Machine builders need to know when a steel cam, slide or workpiece has arrived, in places where coolant, chips and vibration soon ruin a contact switch. They want an M18 inductive proximity sensor: a cylindrical switch that detects metal without touching it.

It goes into existing brackets, plates up to 4 mm thick with a hole of 18.2 to 18.7 mm. Fitters set its distance and lock it with 24 mm spanners. Ahead of the bracket, a circle 60 mm across is kept free of other metal.

The sensor feeds the plus side of a controller input or small relay. It conducts while no metal is near, so that a broken wire reads as a target. A fitter standing behind it must see its state. Swapped wires or a shorted load must not destroy it. The terminal box is up to 1 m away; wires are brown, blue and black to IEC 60947-5-2.

The maker builds industrial sensors. It can pay for tooling of its own, but assembly is by hand with simple jigs.

| Target or limit | Value |
|---|---|
| Yearly volume | 100,000 |
| Works cost, with cable | 7 euros at most |
| Switching distance, steel 24 x 24 x 1 mm | 8 mm, within 10% |
| Thread | M18 x 1, IEC 60947-5-2 |
| Adjustment in a 4 mm bracket | 25 mm at least |
| Tightening torque survived | 40 N·m |
| Length, without the cable | 85 mm at most |
| Room on the bracket | 35 mm circle |
| Supply | 10 to 30 V DC |
| Load | 150 mA, under 3 V lost |
| Pull on the cable | 40 N |
| Surroundings | -25 to +70 °C, IP67 |

## Design

**What the brief turns into**

Two demands compete for the same 18 mm. Reach wants a wide coil; 40 N·m wants metal under the thread. At a nut factor of 0.2, that torque pulls the barrel with 40 / (0.2 × 0.018) = 11.1 kN. About half the torque, 20 N·m, also twists it. The other cases are a 40 N cable pull and water at the head, rear joint, cable and lamp.

**Reach against wall thickness**

1. **The coil stands ahead of the metal.** A coil flush with the barrel would have brass close round it, and its eddy currents would use up much of the signal; about 5 mm is usual for that layout in M18. The brief allows free space, so a plastic cap stands 9.5 mm beyond the barrel. The winding in it ends 5.1 mm ahead of the brass, and the field can spread sideways.

2. **The ferrite is a special half pot core, 12.4 mm across.** A standard 14 mm core is the obvious purchase. The barrel's seat must be 2.2 mm wider than the core to leave room for the cap's skirt, so it would be 16.2 mm. With the thread's root at about 16.72 mm, that leaves 0.26 mm of wall and 13 mm², or over 800 MPa. The 12.4 mm core needs a 14.6 mm seat and leaves 1.06 mm and 52 mm². At this volume its press tool is affordable.

3. **The barrel is brass.** Tension at the seat is 11,100 / 52 = 213 MPa. The twist adds about 52 MPa of shear, giving 231 MPa combined against a yield of about 310 MPa. A plastic barrel fails at that stress. Stainless steel would hold but cuts more slowly, which the cost limit discourages. Drawn brass tube brings its own 14 mm bore, so only the end seats need boring.

4. **The thread is 43 mm long.** Two 3 mm nuts, two washers 2.8 mm high over their free teeth and a 4 mm bracket take 15.6 mm. Less the 0.6 mm chamfer, 26.8 mm remains for adjustment. The cap (16.8 mm) and the labelled rear (16.8 mm) both pass through the nuts' 16.92 mm minor diameter, so nuts come off either end. Toothed washers, 30 mm across, bite into nut and bracket against vibration.

**A signal small enough to need trimming**

5. **The winding has 100 turns of seven 0.05 mm strands.** At about 300 kHz the field of the stacked layers drives eddy currents in the wire itself, and fine strands lose less to them than one solid wire. Thirteen turns a layer take 2.6 mm of the bobbin's 2.8 mm; eight layers take 1.6 of 1.95 mm.

6. **Every unit is trimmed.** A target at 8 mm raises the coil circuit's loss by about a fifth, an estimate still to be tested. Ferrite and winding scatter would move the switching point too far, so a resistor is laser-trimmed against a real target after the head is potted.

7. **One board runs along the axis.** It is 60 × 12.7 × 1 mm, 762 mm². Discs 13 mm across offer 133 mm² each, so six would be needed, with wires between them. The long board has its surface parts on one side and reaches from core to lamp. Its edges clear the brass by about 0.6 mm. It carries the oscillator, detector, Schmitt trigger and a protected PNP output.

**One resin for four leaks**

8. **Epoxy replaces separate seals.** Seal rings would need grooves and a gland at four places. Resin closes them all and locks the board against shock. The price is that a failed unit is replaced whole.

9. **Resin takes the cable's pull.** The 4.7 mm jacket lies 9.5 mm deep in it: π × 4.7 × 9.5 = 140 mm², so 40 N is 0.3 MPa. Resin also fills a 0.5 mm ring, wider than the bore, behind each end piece, which keys it in the barrel. A fixed cable serves the cost better than a connector, and 1.2 m reaches the terminal box.

10. **The rear plug is soft TPU.** Its skirt is 0.3 mm oversize in the barrel, its sleeve narrows to 4.4 mm on the cable, and a 2.9 mm lip closes on the 3 mm lamp. These hold liquid resin in. The sleeve also spreads the cable's bending.

**Making 100,000 a year**

- Barrel: turned, threaded and bored from brass tube, then nickel plated. The plain length is below the thread's root, so the tool runs out freely.
- Cap (PBT-GF30), plug (TPU) and bobbin (PA6): injection moulded. Cap and plug have their guides and holes along the pull; a side core forms the bobbin's bore.
- Core: pressed, sintered and ground on its pole faces. Its slots are open along the axis, and its neighbours leave room for 2% scatter.
- Coil: wound on the bobbin.
- Board: made and fitted with parts in the usual way, with holes for coil, cable and lamp.
- Label: die-cut polyester film, 0.1 mm thick.
- Bought: nuts, lock washers, LED, cable and twist ties.

**Assembly by hand, from the sensing end back**

1. Wind the coil. Solder the lamp to the board, glue the board into the core's notch and the bobbin onto its post, and solder the coil's leads.
2. Slide this insert down the cap's guides until the core meets the floor.
3. Pot the head in a jig that imitates the barrel and centres the board's far end. Trim the range there.
4. Thread plug and barrel onto the cable, then solder its three cores.
5. Slide the barrel over the board and press it onto the cap. Push the plug home; its groove, 4.4 mm wide at the mouth, gathers a board end up to about 1.5 mm off centre.
6. Fill under vacuum through the plug's 2 mm port, which vents round a 1.2 mm needle. Cure and test.
7. Fit label, nuts and washers; coil and tie the cable.

**Check against the brief**

- Volume: to be tested. The processes suit 100,000 a year, but the hand assembly is not yet timed.
- Cost: not costed; parts and assembly time must be priced against the 7 euros before release. Drawn tube, stock nuts, a fixed cable and resin seals serve it.
- Switching distance: to be tested. The estimate is 7.6 to 8.1 mm over the temperature range. The effect of a nut right at the barrel's front needs its own test.
- Thread and spanner: met, M18 x 1 and 24 mm.
- Bracket hole: met; the 18 mm thread passes 18.2 mm and the washer's 22 mm ring covers 18.7 mm.
- Adjustment: met, 26.8 mm with the washers still free.
- Torque: to be tested. In tension and twist the barrel is at 231 of 310 MPa at its weakest section, but a nut over the cap's seat also squeezes the 1.06 mm wall inward, which this sum leaves out. A free ring under the nut would see 11,100 × tan 30° / (2π × 3 × 1.06) = 320 MPa from that alone, over the yield. How much the skirt, resin and neighbouring wall relieve it must be worked out before release, and the seat's wall thickened if that is too little. The nut's thread has about π × 17.35 × 3 / 2 = 82 mm² in shear, so 136 MPa against about 180. The washer's 18.5 to 22 mm ring bears about 100 MPa, low for spring steel.
- Length: met, 76.5 mm to the sleeve's end.
- Room on the bracket: met, 30 mm.
- Supply: to be tested; the board is laid out for 6 to 36 V.
- Load: rated at 200 mA. The voltage lost, about 1.3 V by estimate, is to be tested.
- Cable: 1.2 m outside, so its reach is met. The 40 N pull gives 0.3 MPa; the bond to PVC is to be tested and depends on a roughened, degreased jacket.
- Temperature, IP67, coolant and vibration: to be tested, with the PVC jacket and TPU plug soaked in coolant.
- Lamp: met; its tip is flush with the rear face.
- Output and wires: the brown, blue and black cores are as asked. The output is meant as PNP, normally closed, so that a broken wire reads as a target; its switching is to be tested.
- Swapped wires and shorted load: protection is on the board, to be tested. The overload threshold falls with heat, to about 0.21 A in the worst estimate at 70 °C, so little remains above 200 mA.

Mass is a trade-off: about 85 g without cable and roughly 115 g with it, which counts on a fast slide. The cap's face is only 0.8 mm thick and must never serve as an end stop.

design.py (build123d, millimetres) builds the pieces and their assembly, and ends with product, the parts list, where each made piece names the folder of its shop programs. Its other words: bodies: what moves as one, the first standing still; joins: how the copies of a body hold; joints: a tree, each at 0 in the pose drawn; after: joints that move first; order: each copy with the way it comes from, and how far; show: about six seconds of the product at work; stands: false if it is held, hung or bolted down; comes_out: pulls right out; in_place: wound, tied or threaded where it sits; yearly: how many are made in a year; spec: the ratings, loads, sizes and flows of such a product; harnesses: wires and cables with their ends, holds and runs, cut to length.

FILE: design.py
"""M18 unshielded inductive proximity sensor: 8 mm range, three wires, PNP, normally closed."""
from math import cos, radians, sin, tan

from build123d import *


# Barrel: sensor M18 of IEC 60947-5-2, thread ISO 261
THREAD_D, PITCH, THREAD_L, THREAD_CHAMFER = 18, 1, 43, 0.6
BARREL_L, PLAIN_D, RUN_OUT = 58, 16.6, 1.2
BORE_D, EDGE = 14, 0.15  # the drawn tube's own bore
SEAT_D, SEAT_L = 14.6, 5  # the wall over the cap's seat bears 40 N m on the nuts
PLUG_SEAT_D, PLUG_SEAT_L = 15.5, 5.5
LABEL_W, LABEL_T, LABEL_WRAP = 13.5, 0.1, 355

# Nuts: M18 x 1, for an ISO 272 spanner
NUT_AF, NUT_H, NUT_CHAMFER = 24, 3, 15

# Lock washers with twisted teeth
WASHER_D, WASHER_T = 30, 0.8
WASHER_BORE = 18.5
TEETH, TWIST, TWIST_FROM, TWIST_TO = 18, 25, 11, 11.9
TOOTH_GAP = 0.3

# Sensing cap
CAP_D, CAP_L, CAP_EDGE, DRAFT = 16.8, 9.5, 0.4, 1
FACE_T, CAP_BORE, FIT_DRAFT = 0.8, 12.9, 0.5
RIBS, RIB_W, RIB_L, CORE_PLAY = 6, 0.8, 7, 0.3
GUIDE_W, GROOVE_W, GROOVE_SPAN = 2.8, 1.05, 10.8  # guides for the board's edges
CAP_SKIRT_L, LEAD_L, LEAD_IN, CORNER_R = 4.5, 0.5, 0.15, 0.3
PRESS, CRUSH, CRUSH_D, CRUSH_L = 0.08, 0.2, 0.5, 3.5  # oversize of the skirt and of its crush ribs

# Rear plug: soft, so that it seals on barrel, cable and lamp, and its sleeve bends with the cable
FLANGE_T, FLANGE_EDGE = 1.5, 0.6
SLEEVE_D, SLEEVE_L, SLEEVE_TAPER = 6.6, 9, 1.5
CABLE_Y, LAMP_Y, WINDOW_D = -3.7, 4, 3.2
SKIRT_L, PLUG_BORE, PLUG_PRESS, SLEEVE_BORE = 5, 13.4, 0.3, 4.4
PLUG_GROOVE = [(-SKIRT_L, 14.2, 4.4), (-SKIRT_L / 2, 13.9, 1.4), (0, 13.8, 1.3)]  # level, length, width
BOSS_D, BOSS_L, FUNNEL_D, LIP_D, LIP_AT, LIP_L = 6, 2, 4.8, 2.9, -1, 0.4  # the lamp's socket
PORT_D, PORT_X = 2, 3.9  # takes a 1.2 dosing needle and vents round it

# Sensing head: the maker's own half pot core, the largest that passes the cap's skirt
CORE_D, CORE_H, CAVITY_D, CAVITY_H = 12.4, 5.9, 10.4, 4.2
POST_D, CORE_HOLE, SLOT_W, SLOT_R, NOTCH_W, NOTCH_H = 4.8, 2, 3.1, 3.7, 1.2, 0.5
BOBBIN_D, BOBBIN_BORE, BOBBIN_H, BOBBIN_T, LEAD_SLOT = 10.1, 5, 4, 0.6, 2.4
TURNS, LAYERS, LITZ_D = 100, 8, 0.2  # 13 turns a layer of 7 x 0.05 wire, about 330 uH

# Board and lamp (T-1 LED)
BOARD_L, BOARD_W, BOARD_T, BOARD_R = 60, 12.7, 1, 0.5
LED_D, LED_L, LED_RIM_D, LED_RIM_H, LEAD, LEAD_PITCH, STAND_OFF = 3, 5.2, 3.8, 1, 0.5, 2.54, 1.2
COIL_PADS = [(2.5, 1.8), (2.5, -1.8)]
CABLE_PADS = [(42, 4.2), (42, 0), (42, -4.2)]  # brown, black, blue
LED_PADS = [(55, LEAD_PITCH / 2), (55, -LEAD_PITCH / 2)]
HOLES = [(COIL_PADS, 0.6), (CABLE_PADS, 0.85), (LED_PADS, 0.9)]

# Parts on the board: each package's size, each part's x, y and turn
PACKAGES = {"0603": (2.5, 1, 0.8), "0805": (2.9, 1.5, 1.2), "1206": (4.1, 1.8, 0.8),
            "SOT-23": (3.6, 2.9, 1.8), "SOT-89": (5.2, 4.5, 1.6), "SOD-123F": (4.2, 1.8, 2.5)}
PLACES = {
    "0603": {"C1": (5.6, 0, -90), "C2": (7.2, 4.2, 0), "C3": (19.2, -3, 180), "C4": (23, -4.3, 0),
             "C5": (26.4, 3, 90), "C7": (37.1, -2.5, -90), "C8": (44.4, -3.4, -90), "C9": (34.1, 1.3, 90),
             "R1": (10.4, 4.2, 0), "R2": (7.2, 2.5, 0), "R3": (9.2, -3, 180), "R4": (19.2, -1, 180),
             "R5": (23, 3.6, 0), "R6": (23, 1.6, 180), "R7": (26.4, -1.5, -90), "R8": (28.7, -3.4, 0),
             "R9": (54.8, 4, 90), "R10": (6.7, -3.7, -90), "R11": (31.8, 0.4, 180), "R12": (10.4, -4.6, 0),
             "R13": (16.8, -2, 90), "R14": (28.7, 0.5, 0), "R15": (28.7, -1.6, 180), "R17": (51.9, 0.8, 90),
             "R18": (37.1, 1.3, 90), "R19": (35.6, 1.3, 90), "RT1": (5.1, -3.7, -90)},
    "0805": {"C6": (33.5, 4.2, 0)},
    "1206": {"R16": (48.6, 1, 0)},
    "SOT-23": {"Q1": (9.6, -0.4, 0), "Q2": (14, -2.8, 0), "Q3": (14, 0.65, 0), "Q4": (18.4, 3.2, 0),
               "Q5": (32.3, -2.5, 0), "Q7": (52, 4.15, 180), "Q8": (48, 4.15, 180), "Q9": (14.4, 4.1, 0),
               "U1": (23, -1.5, 180), "U2": (29.8, 3, 0)},
    "SOT-89": {"Q6": (48.3, -3.2, 180)},
    "SOD-123F": {"D1": (38.1, 4.2, 0), "D3": (44.7, 0.65, -90), "D4": (39.2, -2.5, -90)},
}

# Coil leads: their place in the core's slots, how high they arch over the board, and their free length
LITZ_X, LITZ_Y, LITZ_ARCH, LITZ_L = 4.5, 0.9, 3.6, 11
LITZ_MM2, COIL_A = 0.014, 0.002

# Cable: PVC, 1.2 m. Each core's net, colour to IEC 60947-5-2 and amps, in the order of the pads
CORES = [("VIN", "brown", 0.215), ("LOAD", "black", 0.2), ("GND", "blue", 0.015)]
CABLE_D, WIRE_MM2, FREE_WIRE_L, TIP_PITCH = 4.7, 0.25, 50, 2
JACKET_END, INNER_WIRE_L, KNEE_Y = 58, 12, -4.5  # room for the cores' bend; the jacket covers them under the lamp's leads

# Hank, coiled clockwise: up the inner layer and down the outer one
HANK_X, HANK_Y, HANK_R = 102, -43, 23
HANK = [(0, 0), (0, 1.3), (0, 2.5), (0, 3.8), (1, 2.8), (1, 1.8), (1, 0.8)]  # layer and level of each turn
SWING, CLIMB = (180, 330), (260, 360)  # between these angles a turn goes over to the next layer and level
FIRST_END = [(-45, 4.2, 0), (-20, 0.8, -0.1)]  # angle, layer and level: in under the outer layer
LAST_END = [(230, 1.3, 0.8), (280, 1.9, 1.2), (315, 2.1, 2), (343, 2, 1.5)]  # the last turn swings out after the second tie
TIPS = (69, 2, 0)  # the free cores lie behind the hank
TIE_W, TIE_T, TIE_ANGLE, KNOT_D, KNOT_H, TAIL_L = 2.2, 0.6, 68, 3, 2, 4
TIES_AT, TAIL_TURNS, TAIL_DROOP = (3, 177), (20, 230), 15

# Stations along the axis, from the sensing face
NUT_AT = 19
NEST = WASHER_T / cos(radians(TWIST))
TOOTH_W = 2 * TWIST_TO * tan(radians(180 / TEETH)) - TOOTH_GAP
TOOTH_RISE = (TOOTH_W * sin(radians(TWIST)) + WASHER_T * cos(radians(TWIST))) / 2  # nuts flex the teeth; drawn free
WASHER_AT = NUT_AT + NUT_H + TOOTH_RISE
REAR_NUT_AT = WASHER_AT + NEST + TOOTH_RISE
CORE_BACK = FACE_T + CORE_H
BOARD_AT = CORE_BACK - NOTCH_H
BOBBIN_AT = FACE_T + CAVITY_H - BOBBIN_H
COIL_BACK = BOBBIN_AT + BOBBIN_H - BOBBIN_T
HEAD_FILL = BOARD_AT + 4  # over the coil's leads and pads
BARREL_END = CAP_L + BARREL_L
ANCHOR_AT, GRIP_AT = JACKET_END + 5, BARREL_END + SLEEVE_L - 1.5  # where resin and sleeve hold the jacket
LED_AT = BARREL_END + FLANGE_T - LED_L
HUB_D = BOBBIN_BORE + 2 * BOBBIN_T
COIL_D = HUB_D + 2 * LAYERS * LITZ_D
GATE_FLAT = COIL_D / 2

TILT, ROLL, NUT_TURNS, WASHER_TURN = 9, -45, (40, 18), 17
FACE_Z = WASHER_D / 2 * cos(radians(TILT)) + REAR_NUT_AT * sin(radians(TILT))
SENSOR = Pos(0, 0, FACE_Z) * Rot(0, TILT, 0) * Rot(ROLL, 0, 0) * Plane.YZ.location
BOARD = Plane((0, -BOARD_T / 2, BOARD_AT), x_dir=(0, 0, 1), z_dir=(0, 1, 0)).location
UP = (Align.CENTER, Align.CENTER, Align.MIN)
AHEAD, BACK = (0, 0, 1), (0, 0, -1)


def lean(length, angle=DRAFT):
    return length * tan(radians(angle))


def make_barrel():
    crest, plain, bore, seat, rear = THREAD_D / 2, PLAIN_D / 2, BORE_D / 2, SEAT_D / 2, PLUG_SEAT_D / 2
    with BuildPart() as barrel:
        with BuildSketch(Plane.XZ):
            Polygon((seat + EDGE, 0), (crest - THREAD_CHAMFER, 0), (crest, THREAD_CHAMFER), (crest, THREAD_L),
                    (plain, THREAD_L + RUN_OUT), (plain, BARREL_L), (rear + EDGE, BARREL_L), (rear, BARREL_L - EDGE),
                    (rear, BARREL_L - PLUG_SEAT_L), (bore, BARREL_L - PLUG_SEAT_L - rear + bore),
                    (bore, SEAT_L + seat - bore), (seat, SEAT_L), (seat, EDGE), align=None)
        revolve(axis=Axis.Z)
    return barrel.part


def make_nut():
    bore, flat = THREAD_D / 2, NUT_AF / 2
    drop = lean(NUT_H, NUT_CHAMFER)
    with BuildPart() as nut:
        with BuildSketch(Plane.XZ):
            Polygon((bore, 0), (flat, 0), (flat + NUT_H, drop), (flat + NUT_H, NUT_H - drop),
                    (flat, NUT_H), (bore, NUT_H), align=None)
        revolve(axis=Axis.Z)
        with BuildSketch():
            RegularPolygon(flat, 6, major_radius=False)
        extrude(amount=NUT_H, mode=Mode.INTERSECT)
    return nut.part


def tooth_sections():
    """Radius, width from slot centre to slot centre, and twist, from a tooth's root outward."""
    stations = (TWIST_FROM, 0), (TWIST_TO, TWIST), (WASHER_D / 2 + 1, TWIST)
    return [(r, 2 * r * tan(radians(180 / TEETH)), twist) for r, twist in stations]


def make_lock_washer():
    with BuildPart() as tooth:
        for r, width, twist in tooth_sections():
            with BuildSketch(Plane.YZ.offset(r)):
                Rectangle(width - TOOTH_GAP / cos(radians(180 / TEETH)), WASHER_T, rotation=-twist)
        loft(ruled=True)
        Cylinder(WASHER_D / 2, WASHER_D, rotation=(0, 0, 180), mode=Mode.INTERSECT)
    with BuildPart() as washer:
        with BuildSketch():
            RegularPolygon(TWIST_FROM, TEETH, major_radius=False, rotation=180 / TEETH)
            Circle(WASHER_BORE / 2, mode=Mode.SUBTRACT)
            with PolarLocations(TWIST_FROM + TOOTH_GAP, TEETH, start_angle=180 / TEETH):
                SlotCenterToCenter(2 * TOOTH_GAP, TOOTH_GAP, mode=Mode.SUBTRACT)
        extrude(amount=WASHER_T / 2, both=True)
        with PolarLocations(0, TEETH):
            add(tooth.part)
    return washer.part


def make_cap():
    shoulder, bore, mouth = CAP_D / 2, CAP_BORE / 2, CAP_L + CAP_SKIRT_L
    skirt = (SEAT_D + PRESS) / 2
    with BuildPart() as cap:
        with BuildSketch(Plane.XZ) as profile:
            Polygon((0, 0), (shoulder - lean(CAP_L), 0), (shoulder, CAP_L), (skirt, CAP_L),
                    (skirt - lean(CAP_SKIRT_L, FIT_DRAFT), mouth - LEAD_L), (skirt - LEAD_IN, mouth),
                    (bore + lean(mouth, FIT_DRAFT), mouth), (bore, FACE_T), (0, FACE_T), align=None)
            fillet(profile.vertices().group_by(Axis.Y)[0].sort_by(Axis.X)[-1], CAP_EDGE)
            fillet(profile.vertices().sort_by_distance((bore, FACE_T))[0], CORNER_R)
        revolve(axis=Axis.Z)
        with BuildSketch(Plane.XY.offset(FACE_T)):  # two pairs of guides key the core by its slots and take the board's edges
            with GridLocations((BORE_D + GROOVE_SPAN) / 2, (GUIDE_W + GROOVE_W) / 2, 2, 2):
                Rectangle((BORE_D - GROOVE_SPAN) / 2, (GUIDE_W - GROOVE_W) / 2)
        extrude(amount=mouth - FACE_T - LEAD_IN, taper=FIT_DRAFT)
        with Locations((0, 0, FACE_T)), PolarLocations((CORE_D + CORE_PLAY + RIB_W) / 2, RIBS, 180 / RIBS):
            Cone(RIB_W / 2, RIB_W / 2 - lean(RIB_L, FIT_DRAFT), RIB_L, align=UP)  # ribs centre the core and let resin pass
        with Locations((0, 0, CAP_L)), PolarLocations((SEAT_D + CRUSH - CRUSH_D) / 2, RIBS, 180 / RIBS):
            Cone(CRUSH_D / 2, CRUSH_D / 2 - lean(CRUSH_L), CRUSH_L, align=UP)  # the barrel's seat flattens these
    return cap.part


def make_plug():
    flange, skirt, lip = PLAIN_D / 2, (PLUG_SEAT_D + PLUG_PRESS) / 2, LIP_D / 2
    taper = lean(SLEEVE_L, SLEEVE_TAPER)
    with BuildPart() as plug:
        with BuildSketch(Plane.XZ) as profile:
            Polygon((0, -SKIRT_L), (skirt - 2 * LEAD_IN, -SKIRT_L), (skirt - lean(SKIRT_L, FIT_DRAFT), LEAD_L - SKIRT_L),
                    (skirt, 0), (flange, 0), (flange - lean(FLANGE_T), FLANGE_T), (0, FLANGE_T), align=None)
            fillet(profile.vertices().group_by(Axis.Y)[-1].sort_by(Axis.X)[-1], FLANGE_EDGE)
        revolve(axis=Axis.Z)
        with BuildSketch(Plane.XY.offset(-SKIRT_L)):  # hollow between two cheeks
            Circle(PLUG_BORE / 2)
            Rectangle(GROOVE_SPAN, PLAIN_D, mode=Mode.INTERSECT)
        extrude(amount=SKIRT_L, taper=DRAFT, mode=Mode.SUBTRACT)
        for z, length, width in PLUG_GROOVE:
            with BuildSketch(Plane.XY.offset(z)):  # a flared groove in the cheeks gathers the board's end
                SlotOverall(length, width)
        loft(ruled=True, mode=Mode.SUBTRACT)
        with BuildSketch():
            with Locations((0, LAMP_Y)):
                Circle(BOSS_D / 2)
                Rectangle(BOSS_D, BOSS_D / 2, align=(Align.CENTER, Align.MIN))
        extrude(amount=-BOSS_L)
        with BuildSketch(Plane.XZ.offset(-LAMP_Y)):  # the lamp slides through a funnel and a sealing lip; its rim stays free
            Polygon((0, -BOSS_L), (FUNNEL_D / 2, -BOSS_L), (lip, LIP_AT), (lip, LIP_AT + LIP_L),
                    (WINDOW_D / 2, 0), (WINDOW_D / 2, FLANGE_T), (0, FLANGE_T), align=None)
        revolve(axis=Axis((0, LAMP_Y, 0), AHEAD), mode=Mode.SUBTRACT)
        with Locations((PORT_X, 0)):
            Hole(PORT_D / 2)
        with Locations((0, CABLE_Y)):  # the sleeve's bore narrows until it grips the jacket
            Cone(SLEEVE_D / 2 + taper, SLEEVE_D / 2, SLEEVE_L, align=UP)
            Cone(SLEEVE_BORE / 2 + taper, SLEEVE_BORE / 2, SLEEVE_L, align=UP, mode=Mode.SUBTRACT)
        fillet(plug.edges().group_by(Axis.Z)[-1].sort_by(SortBy.LENGTH)[-1], FLANGE_EDGE)
    return plug.part


def make_core():
    with BuildPart() as core:
        Cylinder(CORE_D / 2, CORE_H, align=UP)
        chamfer(core.edges().filter_by(GeomType.CIRCLE), CORNER_R)
        with BuildSketch():
            Circle(CAVITY_D / 2)
            Circle(POST_D / 2, mode=Mode.SUBTRACT)
        extrude(amount=CAVITY_H, mode=Mode.SUBTRACT)
        with BuildSketch():  # ways for the coil's leads, the cap's guides and the resin
            Circle(CORE_HOLE / 2)
            with PolarLocations(CORE_D / 2, 2):
                SlotOverall(CORE_D - 2 * SLOT_R, SLOT_W)
        extrude(amount=CORE_H, mode=Mode.SUBTRACT)
        with Locations((0, 0, CORE_H - NOTCH_H)):  # seat for the board's front edge
            Box(CORE_D, NOTCH_W, NOTCH_H, align=UP, mode=Mode.SUBTRACT)
    return core.part


def make_coil():
    with BuildPart() as coil:
        with BuildSketch(Plane.XY.offset(BOBBIN_T)):
            Circle(COIL_D / 2)
            Circle(HUB_D / 2, mode=Mode.SUBTRACT)
        extrude(amount=BOBBIN_H - 2 * BOBBIN_T)
    return coil.part


def make_bobbin():
    with BuildPart() as bobbin:
        Cylinder(HUB_D / 2, BOBBIN_H, align=UP)
        with Locations((0, 0, 0), (0, 0, BOBBIN_H - BOBBIN_T)):
            Cylinder(BOBBIN_D / 2, BOBBIN_T, align=UP)
        Hole(BOBBIN_BORE / 2)
        with PolarLocations(BOBBIN_D / 2, 2):  # slots in the flanges let the leads out
            Box(BOBBIN_D - HUB_D - LITZ_D, LEAD_SLOT, BOBBIN_H, align=UP, mode=Mode.SUBTRACT)
        split(bisect_by=Plane.ZX.offset(GATE_FLAT), keep=Keep.BOTTOM)  # a flat keeps the gate's stub clear of the core
    return bobbin.part


def make_board(holes=HOLES):
    with BuildPart() as board:
        with BuildSketch():
            RectangleRounded(BOARD_L, BOARD_W, BOARD_R, align=(Align.MIN, Align.CENTER))
            for pads, d in holes:
                with Locations(pads):
                    Circle(d / 2, mode=Mode.SUBTRACT)
        extrude(amount=BOARD_T)
    return board.part


def make_led():
    knee = BOARD_AT + LED_PADS[0][0] - LED_AT
    with BuildPart() as led:
        Cylinder(LED_RIM_D / 2, LED_RIM_H, align=UP)
        Cylinder(LED_D / 2, LED_L - LED_D / 2, align=UP)
        with Locations((0, 0, LED_L - LED_D / 2)):
            Sphere(LED_D / 2)
        for _, x in LED_PADS:  # both leads bend down through the board
            with BuildLine():
                FilletPolyline((x, 0, 0), (x, 0, knee), (x, -LAMP_Y - BOARD_T, knee), radius=2 * LEAD)
            with BuildSketch(Location((x, 0, 0))):
                Rectangle(LEAD, LEAD)
            sweep()
            with Locations((x, (BOARD_T + LEAD) / 2 - LAMP_Y, knee)):  # a shoulder on the board sets the lamp's height
                Box(STAND_OFF, LEAD, LEAD)
    return led.part


def make_head_potting():
    with BuildPart() as resin:
        with BuildSketch(Plane.XY.offset(FACE_T)):
            Circle(SEAT_D / 2)
        extrude(amount=HEAD_FILL - FACE_T)
        add([make_cap(), Pos(Z=FACE_T) * make_core(), Pos(Z=BOBBIN_AT) * make_bobbin(),
             Pos(Z=BOBBIN_AT) * make_coil(), BOARD * make_board(holes=[])], mode=Mode.SUBTRACT)
    return resin.part


def make_body_potting():
    with BuildPart() as resin:
        with BuildSketch(Plane.XY.offset(HEAD_FILL)):
            Circle(PLUG_SEAT_D / 2)
        extrude(amount=BARREL_END - HEAD_FILL)
        with Locations((PORT_X, 0, BARREL_END)):
            Cylinder(PORT_D / 2, FLANGE_T, align=UP)
        with Locations((0, LAMP_Y, BARREL_END + LIP_AT + LIP_L / 2)):  # the plug's lip keeps resin out of the window
            Cylinder(FUNNEL_D / 2, LED_L, align=UP, mode=Mode.SUBTRACT)
        add([make_cap(), Pos(Z=CAP_L) * make_barrel(), Pos(Z=BARREL_END) * make_plug(),
             Pos(0, LAMP_Y, LED_AT) * make_led(), BOARD * make_board(holes=[])], mode=Mode.SUBTRACT)
        with Locations((0, CABLE_Y, JACKET_END)):  # the resin grips the cable's jacket
            Cylinder(CABLE_D / 2, BARREL_END - JACKET_END, align=UP, mode=Mode.SUBTRACT)
        for package, parts in PLACES.items():  # resin hugs parts and wires; drawn with a box a part
            with Locations([BOARD * Pos(x, y, BOARD_T) * Rot(Z=turn) for x, y, turn in parts.values()]):
                Box(*PACKAGES[package], align=UP, mode=Mode.SUBTRACT)
    return resin.part


def make_label():
    with BuildPart() as label:
        with BuildSketch(Plane.XZ):
            with Locations((PLAIN_D / 2, 0)):
                Rectangle(LABEL_T, LABEL_W, align=Align.MIN)
        revolve(axis=Axis.Z, revolution_arc=LABEL_WRAP)
    return label.part


def make_tie():
    """Band round the hank's section (x outward, y up), with its twist and two tails on top."""
    turns = [(layer * CABLE_D, level * CABLE_D) for layer, level in HANK]
    top = max(y for _, y in turns) + CABLE_D / 2
    with BuildPart() as tie:  # one open strip with a wire core, drawn as a closed band
        with BuildSketch():
            Polygon(turns[0], turns[-1], turns[4], turns[3], align=None)
            bundle = offset(amount=CABLE_D / 2)
            offset(amount=TIE_T)
            add(bundle, mode=Mode.SUBTRACT)
        extrude(amount=TIE_W / 2, both=True)
        with BuildSketch(Plane.ZX.offset(top + TIE_T / 2), mode=Mode.PRIVATE) as strands:
            SlotOverall(KNOT_D, KNOT_D / 2)
        add(Solid.extrude_linear_with_rotation(strands.sketch.face(), (0, top + TIE_T / 2, 0), (0, KNOT_H, 0), 360))
        for turn in TAIL_TURNS:
            with Locations(Location((0, top + KNOT_H, 0), (0, turn, -TAIL_DROOP))):
                Box(TAIL_L, TIE_T, TIE_W, align=(Align.MIN, Align.CENTER, Align.CENTER))
    return tie.part


def point(place, x, y, z):
    return list((place * Pos(x, y, z)).position)


def way(place, direction):
    return list(Vector(point(place, *direction)) - place.position)


def hank(angle, layer=0, level=0):
    """A place in the hank's section, so far clockwise from the first tie: x outward, y up, z along the cable."""
    section = Pos(HANK_X, HANK_Y, TIE_T + CABLE_D / 2) * Rot(0, 0, TIE_ANGLE - angle) * Pos(HANK_R, 0, 0) * Rot(90, 0, 0)
    return section * Pos(layer * CABLE_D, level * CABLE_D)


def cable_path():
    """From the sleeve to the jacket's free end. Each turn runs level from tie to tie, then goes over to the place of the next."""
    turns = []
    for angle in range(0, 360 * (len(HANK) - 1) + SWING[0] + 1, 20):
        turn, past = divmod(angle, 360)
        shares = [(1 - cos(radians(180 * min(max((past - a) / (b - a), 0), 1)))) / 2 for a, b in (SWING, CLIMB)]
        turns.append((angle, *(a + (b - a) * share for a, b, share in zip(HANK[turn], HANK[(turn + 1) % len(HANK)], shares))))
    sleeve = [SENSOR * Pos(0, CABLE_Y, z) for z in (GRIP_AT, BARREL_END + SLEEVE_L)]
    return Spline(*(place.position for place in sleeve + [hank(*spot) for spot in FIRST_END + turns + LAST_END]))


def coil_leads():
    """The winding's own ends, tinned and soldered through the board. Its outer layer goes to 0 V and screens the rest."""
    ends, runs, wires = {"pads": {"board": "Circuit board-1", "ref": "L1"}}, [], []
    for pin, (end, net, x) in enumerate((("start", "TANK", LITZ_X), ("finish", "GND", -LITZ_X)), 1):
        slot, arch = point(SENSOR, x, LITZ_Y, CORE_BACK), point(SENSOR, x / 2, LITZ_ARCH, BOARD_AT + COIL_PADS[0][0])
        ends[end] = {"on": "Coil-1", "by": "lead", "at": point(SENSOR, x, LITZ_Y, COIL_BACK), "out": REAR}
        runs.append([end, LITZ_L, slot, arch, "pads"])
        wires.append([net, f"{end}.1", f"pads.{pin}", f"{LITZ_MM2} mm2 orange enamelled litz", COIL_A])
    return {"name": "Coil leads", "after": "@winding", "ends": ends, "runs": runs, "wires": wires}


def cable():
    """One length, stripped at both ends. The sleeve seals on its jacket and spreads its bending; the resin takes its pull."""
    path, tips = cable_path(), hank(*TIPS)
    steps = round(path.length / CABLE_D)
    turns = [list(path @ (k / steps)) for k in range(1, steps)]  # all pass through both twist ties
    knee = point(SENSOR, 0, KNEE_Y, BOARD_AT + CABLE_PADS[0][0])
    cores = [[net, str(pin), str(pin), colour, amps] for pin, (net, colour, amps) in enumerate(CORES, 1)]
    return {
        "name": "Cable", "after": "Head potting-1",
        "ends": {"pads": {"board": "Circuit board-1", "ref": "J1", "out": way(SENSOR * BOARD, BACK)},  # in from the bare side
                 "inner strip": {"by": "strip", "at": point(SENSOR, 0, CABLE_Y, JACKET_END), "along": REAR},
                 "outer strip": {"by": "strip", "at": list(path @ 1), "along": list(path % (1 - 0.5 / steps))},
                 "tips": {"by": "open", "at": list(tips.position), "out": way(tips, BACK),  # for the user's terminals
                          "row": [0, 0, 1], "pitch": TIP_PITCH}},
        "holds": {name: {"by": copy, "at": point(SENSOR, 0, CABLE_Y, z), "along": REAR, "after": copy}
                  for name, copy, z in (("resin", "Body potting-1", ANCHOR_AT), ("sleeve", "Rear plug-1", GRIP_AT))},
        "runs": [{"via": ["pads", INNER_WIRE_L, knee, "inner strip"], "dressed": True},
                 ["inner strip", ANCHOR_AT - JACKET_END, "resin", GRIP_AT - ANCHOR_AT, "sleeve"],
                 {"via": ["sleeve", round(path.length), *turns, "outer strip"], "dressed": True},
                 ["outer strip", FREE_WIRE_L, "tips"]],
        "cables": [{"kind": f"{len(CORES)}x{WIRE_MM2} PVC cable", "d": CABLE_D, "from": "inner strip", "to": "outer strip", "cores": cores}],
        "wires": [[net, f"{start}.{pin}", f"{end}.{pin}", f"{WIRE_MM2} mm2 {colour}", amps]  # the same cores, bared of their jacket
                  for start, end in (("pads", "inner strip"), ("outer strip", "tips")) for net, pin, _, colour, amps in cores],
    }


if __name__ == "__main__":
    nut, washer, tie = make_nut(), make_lock_washer(), make_tie()
    assembly = Compound(children=[
        SENSOR * Pos(Z=CAP_L) * make_barrel(),  # Barrel-1
        SENSOR * make_cap(),  # Sensing cap-1
        SENSOR * Pos(Z=FACE_T) * make_core(),  # Pot core-1
        SENSOR * Pos(Z=BOBBIN_AT) * make_bobbin(),  # Bobbin-1
        SENSOR * Pos(Z=BOBBIN_AT) * make_coil(),  # Coil-1
        SENSOR * BOARD * make_board(),  # Circuit board-1
        SENSOR * Pos(0, LAMP_Y, LED_AT) * make_led(),  # LED-1
        SENSOR * make_head_potting(),  # Head potting-1
        SENSOR * make_body_potting(),  # Body potting-1
        SENSOR * Pos(Z=BARREL_END) * make_plug(),  # Rear plug-1
        SENSOR * Pos(Z=BARREL_END - LABEL_W) * make_label(),  # Label-1
        SENSOR * Pos(Z=NUT_AT) * Rot(Z=NUT_TURNS[0]) * nut,  # Nut-1
        SENSOR * Pos(Z=REAR_NUT_AT) * Rot(Z=NUT_TURNS[1]) * nut,  # Nut-2
        *[SENSOR * Pos(Z=WASHER_AT + k * NEST) * Rot(Z=WASHER_TURN) * washer for k in range(2)],  # Lock washer
        *[hank(angle) * tie for angle in TIES_AT],  # Twist tie
    ])

FACE, REAR, FRONT, LAMP_SIDE = list(SENSOR.position), way(SENSOR, AHEAD), way(SENSOR, BACK), way(SENSOR, (0, 1, 0))

# Nuts and washers run the whole barrel and come off either end, once those in their way are off.
SLIDE = {"type": "slide", "range": [-REAR_NUT_AT - NUT_H, BARREL_END - NUT_AT]}  # a freed washer also turns
SCREW = {"type": "screw", "pitch": PITCH, "range": [360 * end / PITCH for end in SLIDE["range"]]}
STACK = [{"name": "front nut", **SCREW, "holds_by": ["Lock washer-1", "Nut-1"]},
         {"name": "front washer", **SLIDE},
         {"name": "rear washer", **SLIDE},
         {"name": "rear nut", **SCREW, "holds_by": ["Lock washer-2", "Nut-2"]}]

product = {
    "name": "M18 inductive proximity sensor",
    "yearly": 100000,
    "pieces": {
        "Barrel": {"folder": "barrel", "material": "brass C360", "finish": "nickel", "threads": [
            {"male": True, "d": THREAD_D, "pitch": PITCH, "from": [0, 0, 0], "to": [0, 0, THREAD_L]}]},
        "Nut": {"bought": "thin hexagon sensor nut M18x1, 24 across flats, nickel-plated brass",
                "material": "brass C360", "finish": "nickel", "grams": 6.5, "threads": [
            {"male": False, "d": THREAD_D, "pitch": PITCH, "from": [0, 0, 0], "to": [0, 0, NUT_H]}]},
        "Lock washer": {"bought": "external-tooth lock washer 18.5 x 30 x 0.8, zinc plated",
                        "material": "spring steel", "finish": "zinc steel", "grams": 2.6},
        "Sensing cap": {"folder": "cap", "material": "PBT-GF30", "finish": "#3a80d6 plastic"},
        "Rear plug": {"folder": "plug", "material": "TPU", "finish": "black plastic"},  # Shore 90 A
        "Pot core": {"folder": "core", "material": "ceramic ferrite MnZn", "finish": "dark grey ceramic"},
        "Bobbin": {"folder": "bobbin", "material": "PA6", "finish": "white plastic"},
        "Coil": {"folder": "coil", "material": "copper winding", "finish": "copper"},
        "Circuit board": {"folder": "board", "material": "FR4", "finish": "green plastic"},
        "Head potting": {"folder": "head_potting", "material": "cast epoxy", "finish": "black plastic"},
        "Body potting": {"folder": "body_potting", "material": "cast epoxy", "finish": "black plastic"},
        "Label": {"folder": "label", "material": "polyester film", "finish": "#d4d5d8 plastic"},
        "LED": {"bought": "red LED 3 mm, 2 V 20 mA, stand-off leads formed", "finish": "red plastic", "grams": 0.15},
        "Twist tie": {"bought": "twist tie, PVC-coated wire", "material": "PVC", "finish": "black plastic", "grams": 0.3},
    },
    "bodies": {"sensor": [], "front nut": ["Nut-1"], "rear nut": ["Nut-2"],
               "front washer": ["Lock washer-1"], "rear washer": ["Lock washer-2"]},
    "joins": [
        ["Sensing cap-1", "Barrel-1", "press"], ["Rear plug-1", "Barrel-1", "press"],
        ["Coil-1", "Bobbin-1", "glue"], ["Bobbin-1", "Pot core-1", "glue"],
        ["Circuit board-1", "Pot core-1", "glue"], ["LED-1", "Circuit board-1", "solder"], ["Label-1", "Barrel-1", "glue"],
        *[["Head potting-1", copy, "glue"] for copy in ("Sensing cap-1", "Pot core-1", "Bobbin-1", "Coil-1", "Circuit board-1")],
        *[["Body potting-1", copy, "glue"]
          for copy in ("Barrel-1", "Sensing cap-1", "Head potting-1", "Circuit board-1", "LED-1", "Rear plug-1")],
    ],
    "joints": [{**joint, "on": "sensor", "moves": joint["name"], "at": FACE, "axis": REAR, "comes_out": True,
                "after": {other["name"]: other["range"][j > k] for j, other in enumerate(STACK) if j != k}}
               for k, joint in enumerate(STACK)],
    "harnesses": [coil_leads(), cable()],
    "order": [
        {"group": "winding", "steps": [{"put": ["Bobbin-1"]}, {"put": ["Coil-1"], "in_place": "wound"}]},
        {"group": "insert", "steps": [{"put": ["Circuit board-1"]},
                                      {"put": ["LED-1"], "from": LAMP_SIDE, "travel": 10},
                                      {"put": ["Pot core-1"], "from": FRONT, "travel": 10},
                                      {"put": ["@winding"], "from": FRONT, "travel": 10}]},
        {"put": ["Sensing cap-1"]},
        {"put": ["@insert"], "from": REAR, "travel": 25},
        # The head cures and is trimmed in a dummy barrel that centres the board's far end; the jig is left out
        {"put": ["Head potting-1"], "in_place": "poured"},
        # Plug and barrel are threaded onto the cable before it is soldered, and now slide home along it
        {"put": ["Barrel-1"], "from": REAR, "travel": 70},
        {"put": ["Rear plug-1"], "from": REAR, "travel": 15},
        {"put": ["Body potting-1"], "in_place": "poured"},  # through the plug's port
        {"put": ["Label-1"], "in_place": "wound"},
        *[{"put": [copy], "from": FRONT, "travel": 40} for copy in ("Nut-2", "Lock washer-2", "Lock washer-1", "Nut-1")],
        {"put": ["Twist tie-1", "Twist tie-2"], "in_place": "tied"},
    ],
    "show": [{"move": {"front nut": -7 * 360, "rear nut": 14 * 360}, "seconds": 1.8},
             {"move": {"front nut": 0, "rear nut": 0}, "seconds": 1.8},
             {"light": True, "seconds": 1}, {"light": False, "seconds": 0.6}, {"light": True, "seconds": 1}],
    "stands": False,  # clamped in a bracket in use
    "spec": {"mates": [["Barrel-1", "sensor M18"]],
             "volts": 24, "watts": 0.4, "ip": 67, "grams": 85, "size": [None, None, WASHER_D],  # 6 to 36 V
             "loads": [{"joint": "front nut", "newton_metres": 40},
                       {"on": "Body potting-1", "newtons": 40, "way": REAR}]},  # a pull on the cable
}
